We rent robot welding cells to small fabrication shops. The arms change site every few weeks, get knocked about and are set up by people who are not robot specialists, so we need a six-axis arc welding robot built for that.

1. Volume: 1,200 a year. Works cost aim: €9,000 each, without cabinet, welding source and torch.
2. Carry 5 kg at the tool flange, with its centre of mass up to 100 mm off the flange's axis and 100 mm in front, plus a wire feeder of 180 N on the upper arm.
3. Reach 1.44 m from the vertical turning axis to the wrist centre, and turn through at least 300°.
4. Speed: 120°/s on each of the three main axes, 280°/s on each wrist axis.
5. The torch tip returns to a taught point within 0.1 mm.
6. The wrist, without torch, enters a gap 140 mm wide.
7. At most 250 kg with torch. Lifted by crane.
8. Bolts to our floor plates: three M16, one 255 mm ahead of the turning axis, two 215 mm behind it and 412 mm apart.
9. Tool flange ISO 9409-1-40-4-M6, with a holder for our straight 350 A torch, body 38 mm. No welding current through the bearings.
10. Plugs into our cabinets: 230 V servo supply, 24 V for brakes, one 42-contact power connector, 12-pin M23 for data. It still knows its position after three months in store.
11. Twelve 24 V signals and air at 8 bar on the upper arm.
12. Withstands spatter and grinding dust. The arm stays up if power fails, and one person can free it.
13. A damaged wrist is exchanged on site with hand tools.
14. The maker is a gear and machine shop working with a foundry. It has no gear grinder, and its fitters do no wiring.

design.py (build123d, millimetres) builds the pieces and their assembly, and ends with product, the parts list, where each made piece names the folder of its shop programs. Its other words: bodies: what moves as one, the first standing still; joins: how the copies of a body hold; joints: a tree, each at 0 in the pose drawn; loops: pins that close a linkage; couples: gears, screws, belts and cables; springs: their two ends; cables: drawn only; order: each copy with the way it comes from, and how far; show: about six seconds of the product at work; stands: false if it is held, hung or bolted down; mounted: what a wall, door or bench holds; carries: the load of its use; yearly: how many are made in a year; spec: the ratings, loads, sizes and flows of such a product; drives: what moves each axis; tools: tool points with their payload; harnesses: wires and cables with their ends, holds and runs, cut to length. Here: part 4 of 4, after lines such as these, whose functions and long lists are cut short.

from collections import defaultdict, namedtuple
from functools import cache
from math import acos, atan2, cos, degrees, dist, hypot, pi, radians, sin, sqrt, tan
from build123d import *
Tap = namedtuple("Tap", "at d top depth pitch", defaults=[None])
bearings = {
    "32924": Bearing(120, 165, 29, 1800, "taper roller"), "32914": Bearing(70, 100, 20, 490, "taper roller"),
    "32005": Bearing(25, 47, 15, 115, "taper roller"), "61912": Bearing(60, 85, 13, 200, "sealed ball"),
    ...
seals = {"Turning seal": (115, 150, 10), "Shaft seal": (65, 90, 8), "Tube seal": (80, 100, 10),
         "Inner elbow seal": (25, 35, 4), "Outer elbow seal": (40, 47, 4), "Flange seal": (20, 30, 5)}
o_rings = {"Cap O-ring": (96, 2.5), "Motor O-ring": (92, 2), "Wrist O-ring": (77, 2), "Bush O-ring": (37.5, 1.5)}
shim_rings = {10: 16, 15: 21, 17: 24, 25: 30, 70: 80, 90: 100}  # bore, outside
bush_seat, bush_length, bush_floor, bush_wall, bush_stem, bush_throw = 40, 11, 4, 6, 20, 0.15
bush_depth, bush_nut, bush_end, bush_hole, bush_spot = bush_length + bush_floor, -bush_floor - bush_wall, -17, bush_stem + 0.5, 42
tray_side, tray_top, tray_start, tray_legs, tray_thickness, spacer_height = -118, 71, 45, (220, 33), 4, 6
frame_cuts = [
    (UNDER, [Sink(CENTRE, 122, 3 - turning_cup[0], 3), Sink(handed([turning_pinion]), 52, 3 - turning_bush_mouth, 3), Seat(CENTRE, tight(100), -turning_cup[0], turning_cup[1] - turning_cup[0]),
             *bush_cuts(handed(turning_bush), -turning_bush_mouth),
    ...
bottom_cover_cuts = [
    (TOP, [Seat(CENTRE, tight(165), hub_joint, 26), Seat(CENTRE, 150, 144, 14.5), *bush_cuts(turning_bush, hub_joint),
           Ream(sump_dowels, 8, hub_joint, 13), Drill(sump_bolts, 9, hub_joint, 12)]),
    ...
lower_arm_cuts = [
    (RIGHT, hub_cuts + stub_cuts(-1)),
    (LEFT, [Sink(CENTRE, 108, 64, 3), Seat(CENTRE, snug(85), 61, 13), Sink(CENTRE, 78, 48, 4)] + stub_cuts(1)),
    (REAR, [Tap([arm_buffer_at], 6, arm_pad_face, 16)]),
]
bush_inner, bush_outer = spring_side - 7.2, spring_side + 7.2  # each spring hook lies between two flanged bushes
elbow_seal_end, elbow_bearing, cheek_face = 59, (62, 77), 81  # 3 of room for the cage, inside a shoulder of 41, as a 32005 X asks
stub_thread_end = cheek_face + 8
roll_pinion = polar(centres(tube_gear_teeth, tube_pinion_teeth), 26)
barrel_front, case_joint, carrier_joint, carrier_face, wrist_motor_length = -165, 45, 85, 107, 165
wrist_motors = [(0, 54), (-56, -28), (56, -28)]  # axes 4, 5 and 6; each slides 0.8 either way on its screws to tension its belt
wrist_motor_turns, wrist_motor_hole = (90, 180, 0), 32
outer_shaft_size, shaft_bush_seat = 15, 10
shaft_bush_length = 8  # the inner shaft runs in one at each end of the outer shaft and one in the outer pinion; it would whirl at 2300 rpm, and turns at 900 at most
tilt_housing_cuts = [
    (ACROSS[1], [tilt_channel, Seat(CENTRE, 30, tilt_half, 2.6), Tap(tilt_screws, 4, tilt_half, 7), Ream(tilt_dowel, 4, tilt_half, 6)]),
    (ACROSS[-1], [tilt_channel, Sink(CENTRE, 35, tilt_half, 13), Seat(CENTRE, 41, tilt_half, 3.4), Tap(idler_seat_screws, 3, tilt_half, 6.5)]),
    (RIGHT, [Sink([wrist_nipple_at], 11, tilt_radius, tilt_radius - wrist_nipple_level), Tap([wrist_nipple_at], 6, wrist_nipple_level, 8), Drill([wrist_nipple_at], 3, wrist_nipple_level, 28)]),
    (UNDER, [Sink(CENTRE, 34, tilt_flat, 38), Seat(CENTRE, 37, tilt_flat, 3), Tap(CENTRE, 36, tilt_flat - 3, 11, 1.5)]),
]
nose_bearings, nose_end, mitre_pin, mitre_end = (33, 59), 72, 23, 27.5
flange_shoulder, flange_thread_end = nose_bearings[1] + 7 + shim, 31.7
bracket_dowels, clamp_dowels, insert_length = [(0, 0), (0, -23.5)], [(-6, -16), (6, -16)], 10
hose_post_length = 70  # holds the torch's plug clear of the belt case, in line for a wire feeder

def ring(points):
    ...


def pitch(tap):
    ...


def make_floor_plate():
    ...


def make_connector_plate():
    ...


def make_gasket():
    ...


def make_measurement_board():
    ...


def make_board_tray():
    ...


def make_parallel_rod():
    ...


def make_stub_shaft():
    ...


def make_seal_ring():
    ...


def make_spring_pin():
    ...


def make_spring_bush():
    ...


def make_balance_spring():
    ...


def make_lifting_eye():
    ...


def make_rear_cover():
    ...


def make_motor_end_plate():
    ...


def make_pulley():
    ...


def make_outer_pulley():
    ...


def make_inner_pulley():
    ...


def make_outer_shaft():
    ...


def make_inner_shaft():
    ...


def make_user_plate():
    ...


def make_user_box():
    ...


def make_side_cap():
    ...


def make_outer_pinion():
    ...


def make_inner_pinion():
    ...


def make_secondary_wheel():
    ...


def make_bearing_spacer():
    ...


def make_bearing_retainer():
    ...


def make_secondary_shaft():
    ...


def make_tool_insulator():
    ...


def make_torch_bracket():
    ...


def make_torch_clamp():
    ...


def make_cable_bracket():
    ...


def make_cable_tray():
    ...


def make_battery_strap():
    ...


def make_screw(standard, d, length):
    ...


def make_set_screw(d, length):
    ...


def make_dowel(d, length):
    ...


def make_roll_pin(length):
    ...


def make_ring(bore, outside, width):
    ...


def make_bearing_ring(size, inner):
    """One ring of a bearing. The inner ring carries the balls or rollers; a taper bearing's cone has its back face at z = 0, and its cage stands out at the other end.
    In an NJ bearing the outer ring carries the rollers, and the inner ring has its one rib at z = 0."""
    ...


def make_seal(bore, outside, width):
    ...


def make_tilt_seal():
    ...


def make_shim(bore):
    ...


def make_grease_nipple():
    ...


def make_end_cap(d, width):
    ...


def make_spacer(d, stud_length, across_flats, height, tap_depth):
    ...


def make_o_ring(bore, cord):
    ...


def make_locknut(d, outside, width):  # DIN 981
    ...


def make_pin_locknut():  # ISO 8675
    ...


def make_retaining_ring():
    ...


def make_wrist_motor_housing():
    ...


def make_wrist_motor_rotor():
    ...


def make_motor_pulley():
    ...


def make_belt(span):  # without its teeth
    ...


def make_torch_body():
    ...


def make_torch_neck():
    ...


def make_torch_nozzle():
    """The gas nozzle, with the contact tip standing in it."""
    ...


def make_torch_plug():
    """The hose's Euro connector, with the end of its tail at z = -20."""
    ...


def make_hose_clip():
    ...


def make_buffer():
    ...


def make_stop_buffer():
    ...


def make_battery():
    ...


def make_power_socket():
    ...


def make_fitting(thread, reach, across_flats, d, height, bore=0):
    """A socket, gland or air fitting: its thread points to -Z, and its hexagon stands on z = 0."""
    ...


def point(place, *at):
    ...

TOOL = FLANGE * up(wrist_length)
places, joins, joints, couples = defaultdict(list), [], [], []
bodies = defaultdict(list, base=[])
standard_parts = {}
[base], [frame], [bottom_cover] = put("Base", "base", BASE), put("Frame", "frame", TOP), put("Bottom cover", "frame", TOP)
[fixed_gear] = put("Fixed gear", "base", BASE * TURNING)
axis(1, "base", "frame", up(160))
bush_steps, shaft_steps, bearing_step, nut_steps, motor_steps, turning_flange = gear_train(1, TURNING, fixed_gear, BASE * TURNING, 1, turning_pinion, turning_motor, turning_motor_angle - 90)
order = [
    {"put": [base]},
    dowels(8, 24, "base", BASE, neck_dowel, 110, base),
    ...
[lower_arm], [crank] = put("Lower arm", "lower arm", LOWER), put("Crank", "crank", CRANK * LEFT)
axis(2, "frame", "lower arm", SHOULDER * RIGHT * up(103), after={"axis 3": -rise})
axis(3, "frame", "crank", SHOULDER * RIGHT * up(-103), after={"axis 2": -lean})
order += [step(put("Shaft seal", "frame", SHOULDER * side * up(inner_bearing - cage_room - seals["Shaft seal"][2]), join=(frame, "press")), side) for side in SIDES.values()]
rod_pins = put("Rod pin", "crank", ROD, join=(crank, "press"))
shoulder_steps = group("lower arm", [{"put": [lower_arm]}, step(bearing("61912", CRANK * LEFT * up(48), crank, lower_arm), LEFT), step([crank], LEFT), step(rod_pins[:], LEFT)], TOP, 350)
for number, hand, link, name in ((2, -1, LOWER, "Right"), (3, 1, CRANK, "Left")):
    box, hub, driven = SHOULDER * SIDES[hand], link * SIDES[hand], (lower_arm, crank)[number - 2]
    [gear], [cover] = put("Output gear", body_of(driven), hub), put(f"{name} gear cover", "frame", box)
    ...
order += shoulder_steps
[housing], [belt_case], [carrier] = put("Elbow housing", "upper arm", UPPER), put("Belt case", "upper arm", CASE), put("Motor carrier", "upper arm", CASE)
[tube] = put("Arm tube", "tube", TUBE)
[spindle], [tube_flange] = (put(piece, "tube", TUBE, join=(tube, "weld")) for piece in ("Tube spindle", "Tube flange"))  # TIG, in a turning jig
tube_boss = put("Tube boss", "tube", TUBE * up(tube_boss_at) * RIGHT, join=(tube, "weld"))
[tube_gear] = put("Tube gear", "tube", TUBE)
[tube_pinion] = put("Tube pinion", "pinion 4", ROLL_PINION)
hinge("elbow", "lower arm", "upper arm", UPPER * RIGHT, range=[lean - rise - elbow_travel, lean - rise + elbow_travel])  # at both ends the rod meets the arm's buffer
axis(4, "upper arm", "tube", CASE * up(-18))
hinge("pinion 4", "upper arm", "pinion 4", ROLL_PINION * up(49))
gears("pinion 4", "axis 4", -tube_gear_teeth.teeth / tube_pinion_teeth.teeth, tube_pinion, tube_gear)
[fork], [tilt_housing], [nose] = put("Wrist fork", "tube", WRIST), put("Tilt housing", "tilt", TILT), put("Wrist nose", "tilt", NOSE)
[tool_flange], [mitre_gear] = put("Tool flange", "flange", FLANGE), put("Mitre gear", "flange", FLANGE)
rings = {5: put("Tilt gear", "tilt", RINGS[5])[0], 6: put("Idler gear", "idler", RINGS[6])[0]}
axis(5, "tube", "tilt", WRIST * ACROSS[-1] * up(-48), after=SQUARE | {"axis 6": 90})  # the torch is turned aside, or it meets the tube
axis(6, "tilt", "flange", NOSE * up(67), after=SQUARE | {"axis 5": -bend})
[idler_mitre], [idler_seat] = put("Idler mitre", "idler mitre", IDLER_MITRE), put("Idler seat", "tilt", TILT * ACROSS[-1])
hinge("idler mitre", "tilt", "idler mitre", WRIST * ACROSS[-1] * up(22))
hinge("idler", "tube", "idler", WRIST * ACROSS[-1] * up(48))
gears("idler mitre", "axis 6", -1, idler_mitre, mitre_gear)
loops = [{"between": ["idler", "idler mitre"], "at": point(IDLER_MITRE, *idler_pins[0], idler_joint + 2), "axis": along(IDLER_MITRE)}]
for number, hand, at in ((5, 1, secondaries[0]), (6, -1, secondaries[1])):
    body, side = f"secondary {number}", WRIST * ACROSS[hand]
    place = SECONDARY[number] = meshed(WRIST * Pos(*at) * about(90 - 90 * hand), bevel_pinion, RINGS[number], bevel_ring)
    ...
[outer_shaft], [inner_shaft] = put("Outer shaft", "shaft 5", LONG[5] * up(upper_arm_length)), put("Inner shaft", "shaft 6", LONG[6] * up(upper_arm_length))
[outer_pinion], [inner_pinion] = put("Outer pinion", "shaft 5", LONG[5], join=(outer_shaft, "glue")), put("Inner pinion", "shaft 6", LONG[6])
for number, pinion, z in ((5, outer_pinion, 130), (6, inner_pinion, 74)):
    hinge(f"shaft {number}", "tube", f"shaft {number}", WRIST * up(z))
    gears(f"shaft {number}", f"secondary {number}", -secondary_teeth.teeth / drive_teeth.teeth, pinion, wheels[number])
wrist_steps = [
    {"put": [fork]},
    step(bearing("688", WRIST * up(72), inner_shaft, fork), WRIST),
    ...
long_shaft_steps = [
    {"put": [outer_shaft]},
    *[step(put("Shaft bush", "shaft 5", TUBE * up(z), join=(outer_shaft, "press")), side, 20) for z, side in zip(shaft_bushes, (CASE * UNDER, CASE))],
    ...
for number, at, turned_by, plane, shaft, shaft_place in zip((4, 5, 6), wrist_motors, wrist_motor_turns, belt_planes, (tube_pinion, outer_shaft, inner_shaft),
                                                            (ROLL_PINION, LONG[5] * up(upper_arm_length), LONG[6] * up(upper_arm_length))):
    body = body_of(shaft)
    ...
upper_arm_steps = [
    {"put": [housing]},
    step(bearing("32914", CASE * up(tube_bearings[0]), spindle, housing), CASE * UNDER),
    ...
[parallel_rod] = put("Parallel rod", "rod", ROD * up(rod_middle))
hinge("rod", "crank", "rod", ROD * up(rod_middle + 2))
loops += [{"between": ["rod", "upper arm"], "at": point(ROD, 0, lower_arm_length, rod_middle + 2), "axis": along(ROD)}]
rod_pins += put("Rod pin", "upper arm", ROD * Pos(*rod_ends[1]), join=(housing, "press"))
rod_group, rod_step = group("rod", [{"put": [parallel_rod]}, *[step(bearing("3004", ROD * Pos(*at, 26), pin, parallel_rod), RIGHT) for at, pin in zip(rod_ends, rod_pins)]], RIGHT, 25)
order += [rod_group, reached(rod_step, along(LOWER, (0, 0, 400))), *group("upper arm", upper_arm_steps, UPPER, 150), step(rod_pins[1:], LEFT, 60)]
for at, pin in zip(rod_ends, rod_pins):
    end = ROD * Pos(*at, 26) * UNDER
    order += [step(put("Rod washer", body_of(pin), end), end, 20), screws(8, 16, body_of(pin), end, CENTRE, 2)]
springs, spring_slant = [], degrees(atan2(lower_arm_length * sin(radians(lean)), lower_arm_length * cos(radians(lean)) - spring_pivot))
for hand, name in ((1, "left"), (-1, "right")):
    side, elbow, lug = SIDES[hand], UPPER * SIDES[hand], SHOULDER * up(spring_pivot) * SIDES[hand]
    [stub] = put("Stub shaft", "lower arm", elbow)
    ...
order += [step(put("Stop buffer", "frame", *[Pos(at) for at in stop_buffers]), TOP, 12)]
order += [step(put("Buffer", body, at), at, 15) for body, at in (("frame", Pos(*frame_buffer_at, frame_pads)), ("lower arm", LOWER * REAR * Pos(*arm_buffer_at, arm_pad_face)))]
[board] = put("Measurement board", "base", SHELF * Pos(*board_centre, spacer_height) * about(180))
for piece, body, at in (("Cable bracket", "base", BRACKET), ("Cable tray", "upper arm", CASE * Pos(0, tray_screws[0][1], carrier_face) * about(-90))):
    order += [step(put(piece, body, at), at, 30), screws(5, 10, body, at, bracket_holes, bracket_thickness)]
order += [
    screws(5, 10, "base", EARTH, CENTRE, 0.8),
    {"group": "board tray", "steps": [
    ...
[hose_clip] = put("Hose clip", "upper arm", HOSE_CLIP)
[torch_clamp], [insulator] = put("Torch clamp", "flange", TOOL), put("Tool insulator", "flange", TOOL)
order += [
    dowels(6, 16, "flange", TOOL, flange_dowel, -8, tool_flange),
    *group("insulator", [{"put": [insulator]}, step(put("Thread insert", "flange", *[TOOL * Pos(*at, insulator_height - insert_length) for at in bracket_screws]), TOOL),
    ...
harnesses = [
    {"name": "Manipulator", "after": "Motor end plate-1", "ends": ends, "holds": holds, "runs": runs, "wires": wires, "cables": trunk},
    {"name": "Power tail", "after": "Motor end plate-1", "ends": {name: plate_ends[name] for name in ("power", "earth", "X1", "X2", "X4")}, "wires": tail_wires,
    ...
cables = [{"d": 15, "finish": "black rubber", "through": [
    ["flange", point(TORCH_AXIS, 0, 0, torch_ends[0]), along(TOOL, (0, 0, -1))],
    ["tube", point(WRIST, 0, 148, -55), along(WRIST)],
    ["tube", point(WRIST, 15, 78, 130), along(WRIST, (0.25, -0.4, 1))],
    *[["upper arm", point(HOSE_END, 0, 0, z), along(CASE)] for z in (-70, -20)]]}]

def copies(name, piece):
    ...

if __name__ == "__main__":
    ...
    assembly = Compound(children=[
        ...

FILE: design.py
        *copies("Tilt seal", make_tilt_seal()),  # Tilt seal
        *copies("Grease nipple", make_grease_nipple()),  # Grease nipple
        *copies("Secondary shaft", make_secondary_shaft()),  # Secondary shaft
        *copies("Side cap", make_side_cap()),  # Side cap
        *copies("Secondary wheel", make_secondary_wheel()),  # Secondary wheel
        *copies("Bearing spacer", make_bearing_spacer()),  # Bearing spacer
        *copies("Outer shaft", make_outer_shaft()),  # Outer shaft
        *copies("Inner shaft", make_inner_shaft()),  # Inner shaft
        *copies("Outer pinion", make_outer_pinion()),  # Outer pinion
        *copies("Inner pinion", make_inner_pinion()),  # Inner pinion
        *copies("Bearing retainer", make_bearing_retainer()),  # Bearing retainer
        *copies("Wrist motor housing", make_wrist_motor_housing()),  # Wrist motor housing
        *copies("Wrist motor rotor", make_wrist_motor_rotor()),  # Wrist motor rotor
        *copies("Pulley", make_pulley()),  # Pulley
        *copies("Motor pulley", make_motor_pulley()),  # Motor pulley
        *copies("Outer pulley", make_outer_pulley()),  # Outer pulley
        *copies("Inner pulley", make_inner_pulley()),  # Inner pulley
        *copies("Parallel rod", make_parallel_rod()),  # Parallel rod
        *copies("Stub shaft", make_stub_shaft()),  # Stub shaft
        *copies("Seal ring", make_seal_ring()),  # Seal ring
        *copies("Balance spring", make_balance_spring()),  # Balance spring
        *copies("Spring bush", make_spring_bush()),  # Spring bush
        *copies("Retaining ring", make_retaining_ring()),  # Retaining ring
        *copies("Lifting eye", make_lifting_eye()),  # Lifting eye
        *copies("Spring pin", make_spring_pin()),  # Spring pin
        *copies("Buffer", make_buffer()),  # Buffer
        *copies("Stop buffer", make_stop_buffer()),  # Stop buffer
        *copies("Measurement board", make_measurement_board()),  # Measurement board
        *copies("Cable bracket", make_cable_bracket()),  # Cable bracket
        *copies("Cable tray", make_cable_tray()),  # Cable tray
        *copies("Board tray", make_board_tray()),  # Board tray
        *copies("Board spacer", make_spacer(3, tray_thickness, 5.5, spacer_height, 5)),  # Board spacer
        *copies("Battery", make_battery()),  # Battery
        *copies("Battery strap", make_battery_strap()),  # Battery strap
        *copies("Gasket", make_gasket()),  # Gasket
        *copies("Connector plate", make_connector_plate()),  # Connector plate
        *copies("Power socket", make_power_socket()),  # Power socket
        *copies("User box", make_user_box()),  # User box
        *copies("User plate", make_user_plate()),  # User plate
        *copies("Motor end plate", make_motor_end_plate()),  # Motor end plate
        *copies("Rear cover", make_rear_cover()),  # Rear cover
        *copies("Floor plate", make_floor_plate()),  # Floor plate
        *copies("Hose clip", make_hose_clip()),  # Hose clip
        *copies("Hose post", make_spacer(8, 12, 17, hose_post_length, 14)),  # Hose post
        *copies("Torch clamp", make_torch_clamp()),  # Torch clamp
        *copies("Tool insulator", make_tool_insulator()),  # Tool insulator
        *copies("Torch bracket", make_torch_bracket()),  # Torch bracket
        *copies("Torch body", make_torch_body()),  # Torch body
        *copies("Torch neck", make_torch_neck()),  # Torch neck
        *copies("Torch nozzle", make_torch_nozzle()),  # Torch nozzle
        *copies("Torch plug", make_torch_plug()),  # Torch plug
        *copies("Main motor stator", ring([(25.6, 26), (28, 26), (28, 17), (42, 17), (42, 26), (45, 26), (45, 74), (42, 74), (42, 82), (28, 82), (28, 74), (25.6, 74)])),  # Main motor stator
        *copies("Main motor brake", ring([(14, 88.3), (42, 88.3), (42, 112), (14, 112)])),  # Main motor brake
        *copies("Main motor resolver", ring([(12.4, 122), (26, 122), (26, 140), (12.4, 140)])),  # Main motor resolver
        *copies("Shim 10x16", make_shim(10)),  # Shim 10x16
        *copies("Shim 15x21", make_shim(15)),  # Shim 15x21
        *copies("Shim 17x24", make_shim(17)),  # Shim 17x24
        *copies("Shim 25x30", make_shim(25)),  # Shim 25x30
        *copies("Shim 70x80", make_shim(70)),  # Shim 70x80
        *copies("Shim 90x100", make_shim(90)),  # Shim 90x100
        *copies("Bore cap", make_end_cap(60, 7)),  # Bore cap
        *copies("Sealing cap", make_end_cap(28, 4)),  # Sealing cap
        *copies("Window cap", make_end_cap(20, 4)),  # Window cap
        *copies("Shaft bush", make_ring(8.06, shaft_bush_seat + 0.03, shaft_bush_length)),  # Shaft bush
        *copies("Roll pin 3x10", make_roll_pin(10)),  # Roll pin 3x10
        *copies("Wrist motor stator", ring([(15, 22), (17, 22), (17, 14), (26, 14), (26, 22), (28, 22), (28, 88), (26, 88), (26, 96), (17, 96), (17, 88), (15, 88)])),  # Wrist motor stator
        *copies("Wrist motor brake", ring([(9, 102.3), (26, 102.3), (26, 124), (9, 124)])),  # Wrist motor brake
        *copies("Wrist motor resolver", ring([(8.8, 132), (18.5, 132), (18.5, 150), (8.8, 150)])),  # Wrist motor resolver
        *copies("Roll belt", make_belt(dist(roll_pinion, wrist_motors[0]))),  # Roll belt
        *copies("Wrist belt", make_belt(hypot(*wrist_motors[1]))),  # Wrist belt
        *copies("Rod washer", make_ring(8.4, 24, 2)),  # Rod washer
        *copies("Locknut", make_locknut(25, 38, 7)),  # Locknut
        *copies("Pin locknut", make_pin_locknut()),  # Pin locknut
        *copies("Flange locknut", make_locknut(15, 25, 5)),  # Flange locknut
        *copies("Signal socket", make_fitting(20, 7, 25, 23, 22)),  # Signal socket
        *copies("Air inlet", make_fitting(16, 18, 19, 14, 20, 6)),  # Air inlet
        *copies("User inlet", make_fitting(16, 6, 19, 12, 14)),  # User inlet
        *copies("Air fitting", make_fitting(12, 8, 17, 14, 20, 6)),  # Air fitting
        *copies("Large gland", make_fitting(32, 6, 36, 30, 16, 13)),  # Large gland
        *copies("Washer M6", make_ring(6.4, 12, 1.6)),  # Washer M6
        *copies("Washer M4", make_ring(4.3, 9, 0.8)),  # Washer M4
        *copies("Thread insert", make_ring(6, 10, insert_length)),  # Thread insert
        *copies("Clinch nut", ring([(2.5, -0.9), (3.2, -0.9), (3.2, 0), (4.35, 0), (4.35, 2), (2.5, 2)])),  # Clinch nut
        *copies("Bearing NJ202 inner", make_bearing_ring("NJ202", True)),  # Bearing NJ202 inner
        *copies("Bearing NJ202 outer", make_bearing_ring("NJ202", False)),  # Bearing NJ202 outer
        *copies("Motor O-ring", make_o_ring(*o_rings["Motor O-ring"])),  # Motor O-ring
        *copies("Shaft seal", make_seal(*seals["Shaft seal"])),  # Shaft seal
        *copies("Bearing 32914 inner", make_bearing_ring("32914", True)),  # Bearing 32914 inner
        *copies("Bearing 32914 outer", make_bearing_ring("32914", False)),  # Bearing 32914 outer
        *copies("Bearing 32924 inner", make_bearing_ring("32924", True)),  # Bearing 32924 inner
        *copies("Bearing 32924 outer", make_bearing_ring("32924", False)),  # Bearing 32924 outer
        *copies("Turning seal", make_seal(*seals["Turning seal"])),  # Turning seal
        *copies("Bearing 61912 inner", make_bearing_ring("61912", True)),  # Bearing 61912 inner
        *copies("Bearing 61912 outer", make_bearing_ring("61912", False)),  # Bearing 61912 outer
        *copies("Cap O-ring", make_o_ring(*o_rings["Cap O-ring"])),  # Cap O-ring
        *copies("Bearing 6900 inner", make_bearing_ring("6900", True)),  # Bearing 6900 inner
        *copies("Bearing 6900 outer", make_bearing_ring("6900", False)),  # Bearing 6900 outer
        *copies("Bearing NA4901 inner", make_bearing_ring("NA4901", True)),  # Bearing NA4901 inner
        *copies("Bearing NA4901 outer", make_bearing_ring("NA4901", False)),  # Bearing NA4901 outer
        *copies("Bearing 6000 inner", make_bearing_ring("6000", True)),  # Bearing 6000 inner
        *copies("Bearing 6000 outer", make_bearing_ring("6000", False)),  # Bearing 6000 outer
        *copies("Bearing 3002 inner", make_bearing_ring("3002", True)),  # Bearing 3002 inner
        *copies("Bearing 3002 outer", make_bearing_ring("3002", False)),  # Bearing 3002 outer
        *copies("Wrist O-ring", make_o_ring(*o_rings["Wrist O-ring"])),  # Wrist O-ring
        *copies("Bearing 6805 inner", make_bearing_ring("6805", True)),  # Bearing 6805 inner
        *copies("Bearing 6805 outer", make_bearing_ring("6805", False)),  # Bearing 6805 outer
        *copies("Bearing 688 inner", make_bearing_ring("688", True)),  # Bearing 688 inner
        *copies("Bearing 688 outer", make_bearing_ring("688", False)),  # Bearing 688 outer
        *copies("Bearing 6903 inner", make_bearing_ring("6903", True)),  # Bearing 6903 inner
        *copies("Bearing 6903 outer", make_bearing_ring("6903", False)),  # Bearing 6903 outer
        *copies("Tube seal", make_seal(*seals["Tube seal"])),  # Tube seal
        *copies("Inner elbow seal", make_seal(*seals["Inner elbow seal"])),  # Inner elbow seal
        *copies("Outer elbow seal", make_seal(*seals["Outer elbow seal"])),  # Outer elbow seal
        *copies("Flange seal", make_seal(*seals["Flange seal"])),  # Flange seal
        *copies("Bearing 6001 inner", make_bearing_ring("6001", True)),  # Bearing 6001 inner
        *copies("Bearing 6001 outer", make_bearing_ring("6001", False)),  # Bearing 6001 outer
        *copies("Bearing 6902 inner", make_bearing_ring("6902", True)),  # Bearing 6902 inner
        *copies("Bearing 6902 outer", make_bearing_ring("6902", False)),  # Bearing 6902 outer
        *copies("Bearing 6804 inner", make_bearing_ring("6804", True)),  # Bearing 6804 inner
        *copies("Bearing 6804 outer", make_bearing_ring("6804", False)),  # Bearing 6804 outer
        *copies("Bearing 3004 inner", make_bearing_ring("3004", True)),  # Bearing 3004 inner
        *copies("Bearing 3004 outer", make_bearing_ring("3004", False)),  # Bearing 3004 outer
        *copies("Bearing 32005 inner", make_bearing_ring("32005", True)),  # Bearing 32005 inner
        *copies("Bearing 32005 outer", make_bearing_ring("32005", False)),  # Bearing 32005 outer
        *copies("Screw M8x20", make_screw("ISO4762", 8, 20)),  # Screw M8x20
        *copies("Screw M8x25", make_screw("ISO4762", 8, 25)),  # Screw M8x25
        *copies("Screw M10x45", make_screw("ISO4762", 10, 45)),  # Screw M10x45
        *copies("Screw M12x40", make_screw("ISO4762", 12, 40)),  # Screw M12x40
        *copies("Screw M8x30", make_screw("ISO4762", 8, 30)),  # Screw M8x30
        *copies("Screw M4x25", make_screw("ISO4762", 4, 25)),  # Screw M4x25
        *copies("Button screw M3x10", make_screw("ISO7380", 3, 10)),  # Button screw M3x10
        *copies("Button screw M5x8", make_screw("ISO7380", 5, 8)),  # Button screw M5x8
        *copies("Screw M6x30", make_screw("ISO4762", 6, 30)),  # Screw M6x30
        *copies("Screw M6x25", make_screw("ISO4762", 6, 25)),  # Screw M6x25
        *copies("Screw M6x70", make_screw("ISO4762", 6, 70)),  # Screw M6x70
        *copies("Screw M5x16", make_screw("ISO4762", 5, 16)),  # Screw M5x16
        *copies("Screw M8x16", make_screw("ISO4762", 8, 16)),  # Screw M8x16
        *copies("Screw M5x10", make_screw("ISO4762", 5, 10)),  # Screw M5x10
        *copies("Screw M3x5", make_screw("ISO4762", 3, 5)),  # Screw M3x5
        *copies("Screw M4x5", make_screw("ISO4762", 4, 5)),  # Screw M4x5
        *copies("Screw M4x14", make_screw("ISO4762", 4, 14)),  # Screw M4x14
        *copies("Button screw M4x8", make_screw("ISO7380", 4, 8)),  # Button screw M4x8
        *copies("Screw M4x40", make_screw("ISO4762", 4, 40)),  # Screw M4x40
        *copies("Screw M6x20", make_screw("ISO4762", 6, 20)),  # Screw M6x20
        *copies("Screw M5x30", make_screw("ISO4762", 5, 30)),  # Screw M5x30
        *copies("Screw M5x25", make_screw("ISO4762", 5, 25)),  # Screw M5x25
        *copies("Screw M5x40", make_screw("ISO4762", 5, 40)),  # Screw M5x40
        *copies("Screw M8x12", make_screw("ISO4762", 8, 12)),  # Screw M8x12
        *copies("Dowel 8x24", make_dowel(8, 24)),  # Dowel 8x24
        *copies("Dowel 16x40", make_dowel(16, 40)),  # Dowel 16x40
        *copies("Dowel 6x24", make_dowel(6, 24)),  # Dowel 6x24
        *copies("Dowel 4x16", make_dowel(4, 16)),  # Dowel 4x16
        *copies("Dowel 4x20", make_dowel(4, 20)),  # Dowel 4x20
        *copies("Dowel 3x10", make_dowel(3, 10)),  # Dowel 3x10
        *copies("Dowel 5x20", make_dowel(5, 20)),  # Dowel 5x20
        *copies("Dowel 6x16", make_dowel(6, 16)),  # Dowel 6x16
        *copies("Set screw M4x5", make_set_screw(4, 5)),  # Set screw M4x5
    ])

ORANGE, STEEL = "#f2622a paint", "steel"
GEAR_STEEL, SHAFT_STEEL = "case-hardening steel 16MnCr5", "alloy steel 42CrMo4"
made_pieces = {
    ("cast iron", ORANGE): ["Base", "Frame", "Bottom cover", "Left gear cover", "Right gear cover"],
    ("ductile iron", ORANGE): ["Lower arm", "Crank", "Parallel rod"],
    ("aluminium A356", ORANGE): ["Elbow housing", "Belt case", "Motor carrier", "Rear cover", "Wrist fork"],
    ("aluminium 6061-T6", ORANGE): ["Side cap", "User box"],
    ("aluminium 6061-T6", "aluminium"): ["Pulley", "Outer pulley", "Inner pulley", "Bearing spacer", "Torch clamp"],
    ("aluminium 6061-T6", "black paint"): ["Torch bracket"],
    ("aluminium 5052-H32", ORANGE): ["Motor end plate", "User plate"],
    (GEAR_STEEL, STEEL): ["Fixed gear", "Output gear", "Pinion shaft", "First wheel", "Tube pinion", "Outer pinion", "Inner pinion", "Idler mitre", "Mitre gear",
                          "Secondary shaft", "Tilt gear", "Idler gear"],
    (SHAFT_STEEL, STEEL): ["Tube gear", "Secondary wheel", "Inner shaft"],
    (SHAFT_STEEL, "zinc steel"): ["Stub shaft", "Tool flange"],
    (SHAFT_STEEL, ORANGE): ["Rod pin", "Spring pin", "Stop pin"],
    ("steel C45", ORANGE): ["Bearing cap", "Tilt housing", "Wrist nose"],
    ("steel C45", STEEL): ["Eccentric bush", "Idler seat", "Seal ring"],
    ("steel DC01", STEEL): ["Joint shim"],
    ("structural steel S355", ORANGE): ["Arm tube", "Tube spindle", "Tube flange", "Tube boss"],
    ("structural steel S355", STEEL): ["Outer shaft"],
    ("mild steel S235", ORANGE): ["Lifting eye", "Connector plate", "Cable tray"],
    ("mild steel S235", "zinc steel"): ["Floor plate", "Board tray", "Cable bracket", "Battery strap", "Bearing retainer"],
    ("mild steel S235", "black paint"): ["Stack lid", "Stack tube"],
    ("phosphor bronze", "bronze"): ["Spring bush"],
    ("spring steel", ORANGE): ["Balance spring"],
    ("acetal (POM)", "black plastic"): ["Guide tube"],
    ("phenolic laminate", "grey plastic"): ["Tool insulator"],
    ("rubber NBR", "black rubber"): ["Gasket"],
    ("FR4", "green plastic"): ["Measurement board"],
}


def thread(male, d, pitch, start, end):
    return {"male": male, "d": d, "pitch": pitch, "from": start, "to": end}


def stud(d, pitch, z0, z1):
    return [thread(True, d, pitch, [0, 0, z0], [0, 0, z1])]


def tapped(cuts, d):
    return [thread(False, d, pitch(cut), point(face, *at, cut.top), point(face, *at, cut.top - cut.depth))
            for face, features in cuts for cut in features if isinstance(cut, Tap) and cut.d == d for at in cut.at]


def bought(name, material, finish, grams, **more):
    return {"bought": name, "material": material, "finish": finish, "grams": grams, **more}


MAIN_MOTOR = "AC servo motor 230 V 1 kW 3.2 Nm 3000 rpm with pinion, resolver, thermistor and 24 V brake 6 Nm"
WRIST_MOTOR = "AC servo motor 230 V 0.25 kW 0.8 Nm 3000 rpm with resolver, thermistor and 24 V brake 1.3 Nm"
TORCH = "straight MIG/MAG machine torch 350 A, gas cooled"
pieces = {name: {"folder": name.lower().replace(" ", "_"), "material": material, "finish": finish} for (material, finish), names in made_pieces.items() for name in names}

for name, threads in {
    "Tool flange": stud(15, 1, mitre_end, flange_thread_end), "Bottom cover": tapped(bottom_cover_cuts, 16), "Spring pin": stud(20, 1.5, bush_outer, 146), "Frame": tapped(frame_cuts, 20),
    "Stub shaft": stud(16, 1.5, 27, 43) + stud(25, 1.5, stub_thread_end, elbow_bearing[1]), "Lower arm": tapped(lower_arm_cuts, 16), "Wrist nose": stud(36, 1.5, 31, 37), "Tilt housing": tapped(tilt_housing_cuts, 36),
    "Eccentric bush": stud(bush_stem, 1, bush_end, bush_nut + 2),
}.items():
    pieces[name]["threads"] = threads
pieces |= standard_parts | {name: {"bought": f"ORING {bore}x{cord}"} for name, (bore, cord) in o_rings.items()}
pieces |= {name: bought("radial lip seal NBR {}x{}x{}".format(*sizes), "rubber NBR", "black rubber", round(sizes[1] * sizes[2] / 20)) for name, sizes in seals.items()}
pieces |= {f"Bearing {size} {name}": bought(f"{b.kind} bearing {size}, {b.bore}x{b.outside}x{b.width}", "bearing steel 100Cr6", STEEL, round(b.grams * shares.get(b.kind, 0.5))) if b.kind else {"bought": f"BEARING {size}"}
           for size, b in bearings.items() for name, shares in (("inner", {"taper roller": 0.72, "cylindrical roller": 0.23}), ("outer", {"taper roller": 0.28, "cylindrical roller": 0.77}))}
pieces |= {
    "Main motor housing": bought(MAIN_MOTOR, "aluminium", ORANGE, 1700),
    "Main motor stator": bought(MAIN_MOTOR, "copper", "copper", 1900),
    "Main motor brake": bought(MAIN_MOTOR, STEEL, "blackened steel", 800),
    "Main motor resolver": bought(MAIN_MOTOR, STEEL, "brass", 180),
    "Main motor rotor": bought(MAIN_MOTOR, STEEL, STEEL, 1120),
    "Wrist motor housing": bought(WRIST_MOTOR, "aluminium", ORANGE, 1050, threads=[thread(False, 4, 0.7, [wrist_motor_hole, 0, wrist_motor_length], [wrist_motor_hole, 0, wrist_motor_length - 10])]),
    "Wrist motor stator": bought(WRIST_MOTOR, "copper", "copper", 900),
    "Wrist motor brake": bought(WRIST_MOTOR, STEEL, "blackened steel", 280),
    "Wrist motor resolver": bought(WRIST_MOTOR, STEEL, "brass", 90),
    "Wrist motor rotor": bought(WRIST_MOTOR, STEEL, STEEL, 480),
    "Motor pulley": bought("timing pulley HTD 20-3M-09, one flange, bore 8 with keyway", STEEL, STEEL, 17),
    "Roll belt": bought("high-power timing belt HTD 321-3M-09", "rubber CR", "black rubber", 7),
    "Wrist belt": bought("high-power timing belt HTD 297-3M-09", "rubber CR", "black rubber", 7),
    "Key": bought("parallel key DIN 6885 A 6x6x14", STEEL, STEEL, 4),
    "Small key": bought("parallel key DIN 6885 A 2x2x14", STEEL, STEEL, 0.4),
    "Oil plug": bought("screw plug DIN 908 M16x1.5 with bonded seal", STEEL, ORANGE, 20, threads=stud(16, 1.5, 0, -9)),
    "Locknut": bought("bearing locknut KM5", STEEL, ORANGE, 25, threads=[thread(False, 25, 1.5, [0, 0, 0], [0, 0, 7])]),
    "Pin locknut": bought("thin hexagon nut ISO 8675 M20x1.5", STEEL, ORANGE, 35, threads=[thread(False, 20, 1.5, [0, 0, 0], [0, 0, 10])]),
    "Bush locknut": bought("locknut KM4, M20x1", STEEL, ORANGE, 19, threads=[thread(False, bush_stem, 1, [0, 0, 0], [0, 0, 6])]),
    "Grease ring": bought("Nilos ring for taper roller bearing 32914, sealing on the cup", STEEL, "zinc steel", 18),
    "Flange locknut": bought("bearing locknut KM2", STEEL, STEEL, 10, threads=[thread(False, 15, 1, [0, 0, 0], [0, 0, 5])]),
    "Sealing cap": bought("end sealing cap 28x4, NBR on a steel cup", "rubber NBR", "black rubber", 4),
    "Bore cap": bought("end sealing cap 60x7, NBR on a steel cup", "rubber NBR", "black rubber", 25),
    "Window cap": bought("end sealing cap 20x4, NBR on a steel cup", "rubber NBR", ORANGE, 3),
    "Tilt seal": bought("X-ring seal NBR 82x2", "rubber NBR", "black rubber", 1),
    "Grommet": bought("split cable sealing plug for a 41 mm tube, soft and flame-retardant", "rubber CR", "black rubber", 20),
    "Grease nipple": bought("flush grease nipple DIN 3405 A M6", STEEL, "zinc steel", 2, threads=stud(6, 1, 0, -6)),
    "Shaft bush": bought("dry-running polymer sleeve bearing 8x10x8", "PA6", "grey plastic", 0.3),
    **{f"Shim {bore}x{outside}": bought(f"shim ring DIN 988 {bore}x{outside}x0.5", STEEL, STEEL, round((outside**2 - bore**2) / 325, 1)) for bore, outside in shim_rings.items()},
    "Roll pin 3x10": bought("slotted spring pin ISO 8752 3x10", "spring steel", "blackened steel", 0.35),
    "Washer M6": {"bought": "ISO7089 M6"},
    "Washer M4": {"bought": "ISO7089 M4"},
    "Clinch nut": {"bought": "CLINCH M5"},
    "Thread insert": bought("solid thread insert M6, outside M10x1.25, 10 long", STEEL, "zinc steel", 3,
                            threads=stud(10, 1.25, insert_length, 0) + [thread(False, 6, 1, [0, 0, insert_length], [0, 0, 0])]),
    "Hose post": bought("hexagon spacer M8, male and female, 70 high", STEEL, "zinc steel", 135,
                        threads=stud(8, 1.25, 0, -12) + [thread(False, 8, 1.25, [0, 0, hose_post_length], [0, 0, hose_post_length - 14])]),
    "Board spacer": bought("hexagon spacer M3, male and female, 6 high", "brass", "nickel", 1, threads=stud(3, 0.5, 0, -tray_thickness) + [thread(False, 3, 0.5, [0, 0, spacer_height], [0, 0, 1])]),
    "Rod washer": bought("washer ISO 7093 M8", STEEL, "zinc steel", 6),
    "Retaining ring": {"bought": "DIN6799 12"},
    "Hose clip": bought("rubber-lined P-clip DIN 3016, 15 mm", STEEL, "zinc steel", 12),
    "Buffer": bought("polyurethane buffer 25x8, 92 Shore A, with stud M6x10", "polyurethane rubber", "black rubber", 10, threads=stud(6, 1, 0, -10)),
    "Stop buffer": bought("polyurethane buffer 30x15, 92 Shore A, with stud M8x10", "polyurethane rubber", "black rubber", 25, threads=stud(8, 1.25, 0, -10)),
    "Stop sleeve": bought("polyurethane bush 16x36x30, 92 Shore A", "polyurethane rubber", "black rubber", 30),
    "Battery": bought("lithium battery pack 3.6 V 7.2 Ah, not rechargeable, with fuse and leads", "plastic", "blue plastic", 55),
    "Power socket": bought("heavy-duty connector Han 42 DD in bulkhead housing 10 B, 250 V 10 A", "aluminium", "grey paint", 160),
    "Signal socket": bought("M23 panel socket, 12 pins, 150 V 7 A", "brass", "nickel", 45, threads=stud(20, 1.5, 0, -7)),
    "Air inlet": bought("push-in bulkhead union M16x1 for 8 mm hose, 10 bar", "brass", "nickel", 30, threads=stud(16, 1, 0, -18)),
    "Air fitting": bought("push-in fitting M12x1.5 for 8 mm hose, 10 bar", "brass", "nickel", 18, threads=stud(12, 1.5, 0, -8)),
    "Large gland": bought("split cable gland M32x1.5, for leads with their plugs on", "PA6", ORANGE, 22, threads=stud(32, 1.5, 0, -6)),
    "User inlet": bought("M12 panel socket, screened, 12 pins, 30 V 1.5 A", "brass", "nickel", 18, threads=stud(16, 1.5, 0, -6)),
    "Torch body": bought(TORCH, "brass", "#d8cfa6 plastic", 650),
    "Torch neck": bought(TORCH, "bakelite", "black plastic", 20),
    "Torch nozzle": bought(TORCH, "copper", "nickel", 180),
    "Torch plug": bought("Euro central connector EN 60974-12 on the torch hose", "brass", "black plastic", 150),
}
# Axes 1 to 3: 3.2 Nm x 138.5 x 0.97, and 130 degrees a second at 3000 rpm. The springs take up to 255 Nm off axis 2.
# With the bending of its shaft, the last pinion sees 1100 MPa at 430 Nm and 1470 at 700; case-hardened flanks endure 1500.
# Axis 4: 0.8 Nm x 53.9 x 0.85. Axes 5 and 6 have 39.9 to 1, and the controller holds them to what their bevel teeth bear where one carries alone:
# 1150 MPa at 25 Nm and 1260 at 30 on axis 5, 1040 at 8 Nm and 1430 at 15 on the mitres of axis 6.
ratings = [(430, 500, 120), (430, 700, 120), (430, 500, 120), (36, 40, 280), (25, 30, 280), (8, 15, 280)]  # N m rated and peak, degrees a second
weld_cycle = [  # approach, a straight seam of 600 at a steady torch angle, lift, and home
    ((15.8, -81.6, -54.9, 74, -49.6, 34.8), 1.5, False), ((15.8, -86.4, -59.8, 77.7, -53.7, 39.5), 0.4, False),
    ((7.2, -82.5, -62.9, 77.7, -60.2, 33.1), 0.8, True), ((-1.8, -81.7, -63.6, 73.5, -64.8, 21.9), 0.8, True), ((-10.7, -83.7, -62, 64.2, -66.7, 5.4), 0.8, True),
    ((-10.7, -78.8, -56.9, 60.2, -62, 0.9), 0.4, False), ((0, 0, 0, 0, 0, 0), 1.4, False),
]

product = {
    "name": "Six-axis arc welding robot",
    "yearly": 1200,
    "pieces": {name: pieces[name] for name in places},
    "bodies": bodies,
    "joins": joins,
    "joints": joints,
    "loops": loops,
    "couples": couples,
    "springs": springs,
    "harnesses": harnesses,
    "cables": cables,
    "drives": [{"joint": f"axis {k + 1}", "by": [f"{('Main', 'Wrist')[k // 3]} motor {part}-{k % 3 + 1}" for part in ("housing", "rotor")],
                "rated": rated, "peak": peak, "speed": speed, "brake": True, **({"with": f"axis {k}"} if k > 3 else {})} for k, (rated, peak, speed) in enumerate(ratings)],
    "tools": [{"on": tool_flange, "at": point(TOOL), "payload_kg": 5}],
    "order": order,
    "show": [{"move": {f"axis {k}": angle for k, angle in enumerate(angles, 1)}, "seconds": seconds, "steady": welding} for angles, seconds, welding in weld_cycle],
    "stands": False,
    "mounted": [base],
    "carries": [{"on": [tool_flange], "newtons": 50}, {"on": [housing], "newtons": 180}],  # payload, and a wire feeder
    "spec": {"grams": 226500, "mates": [[tool_flange, "PCD 40"]]},
}
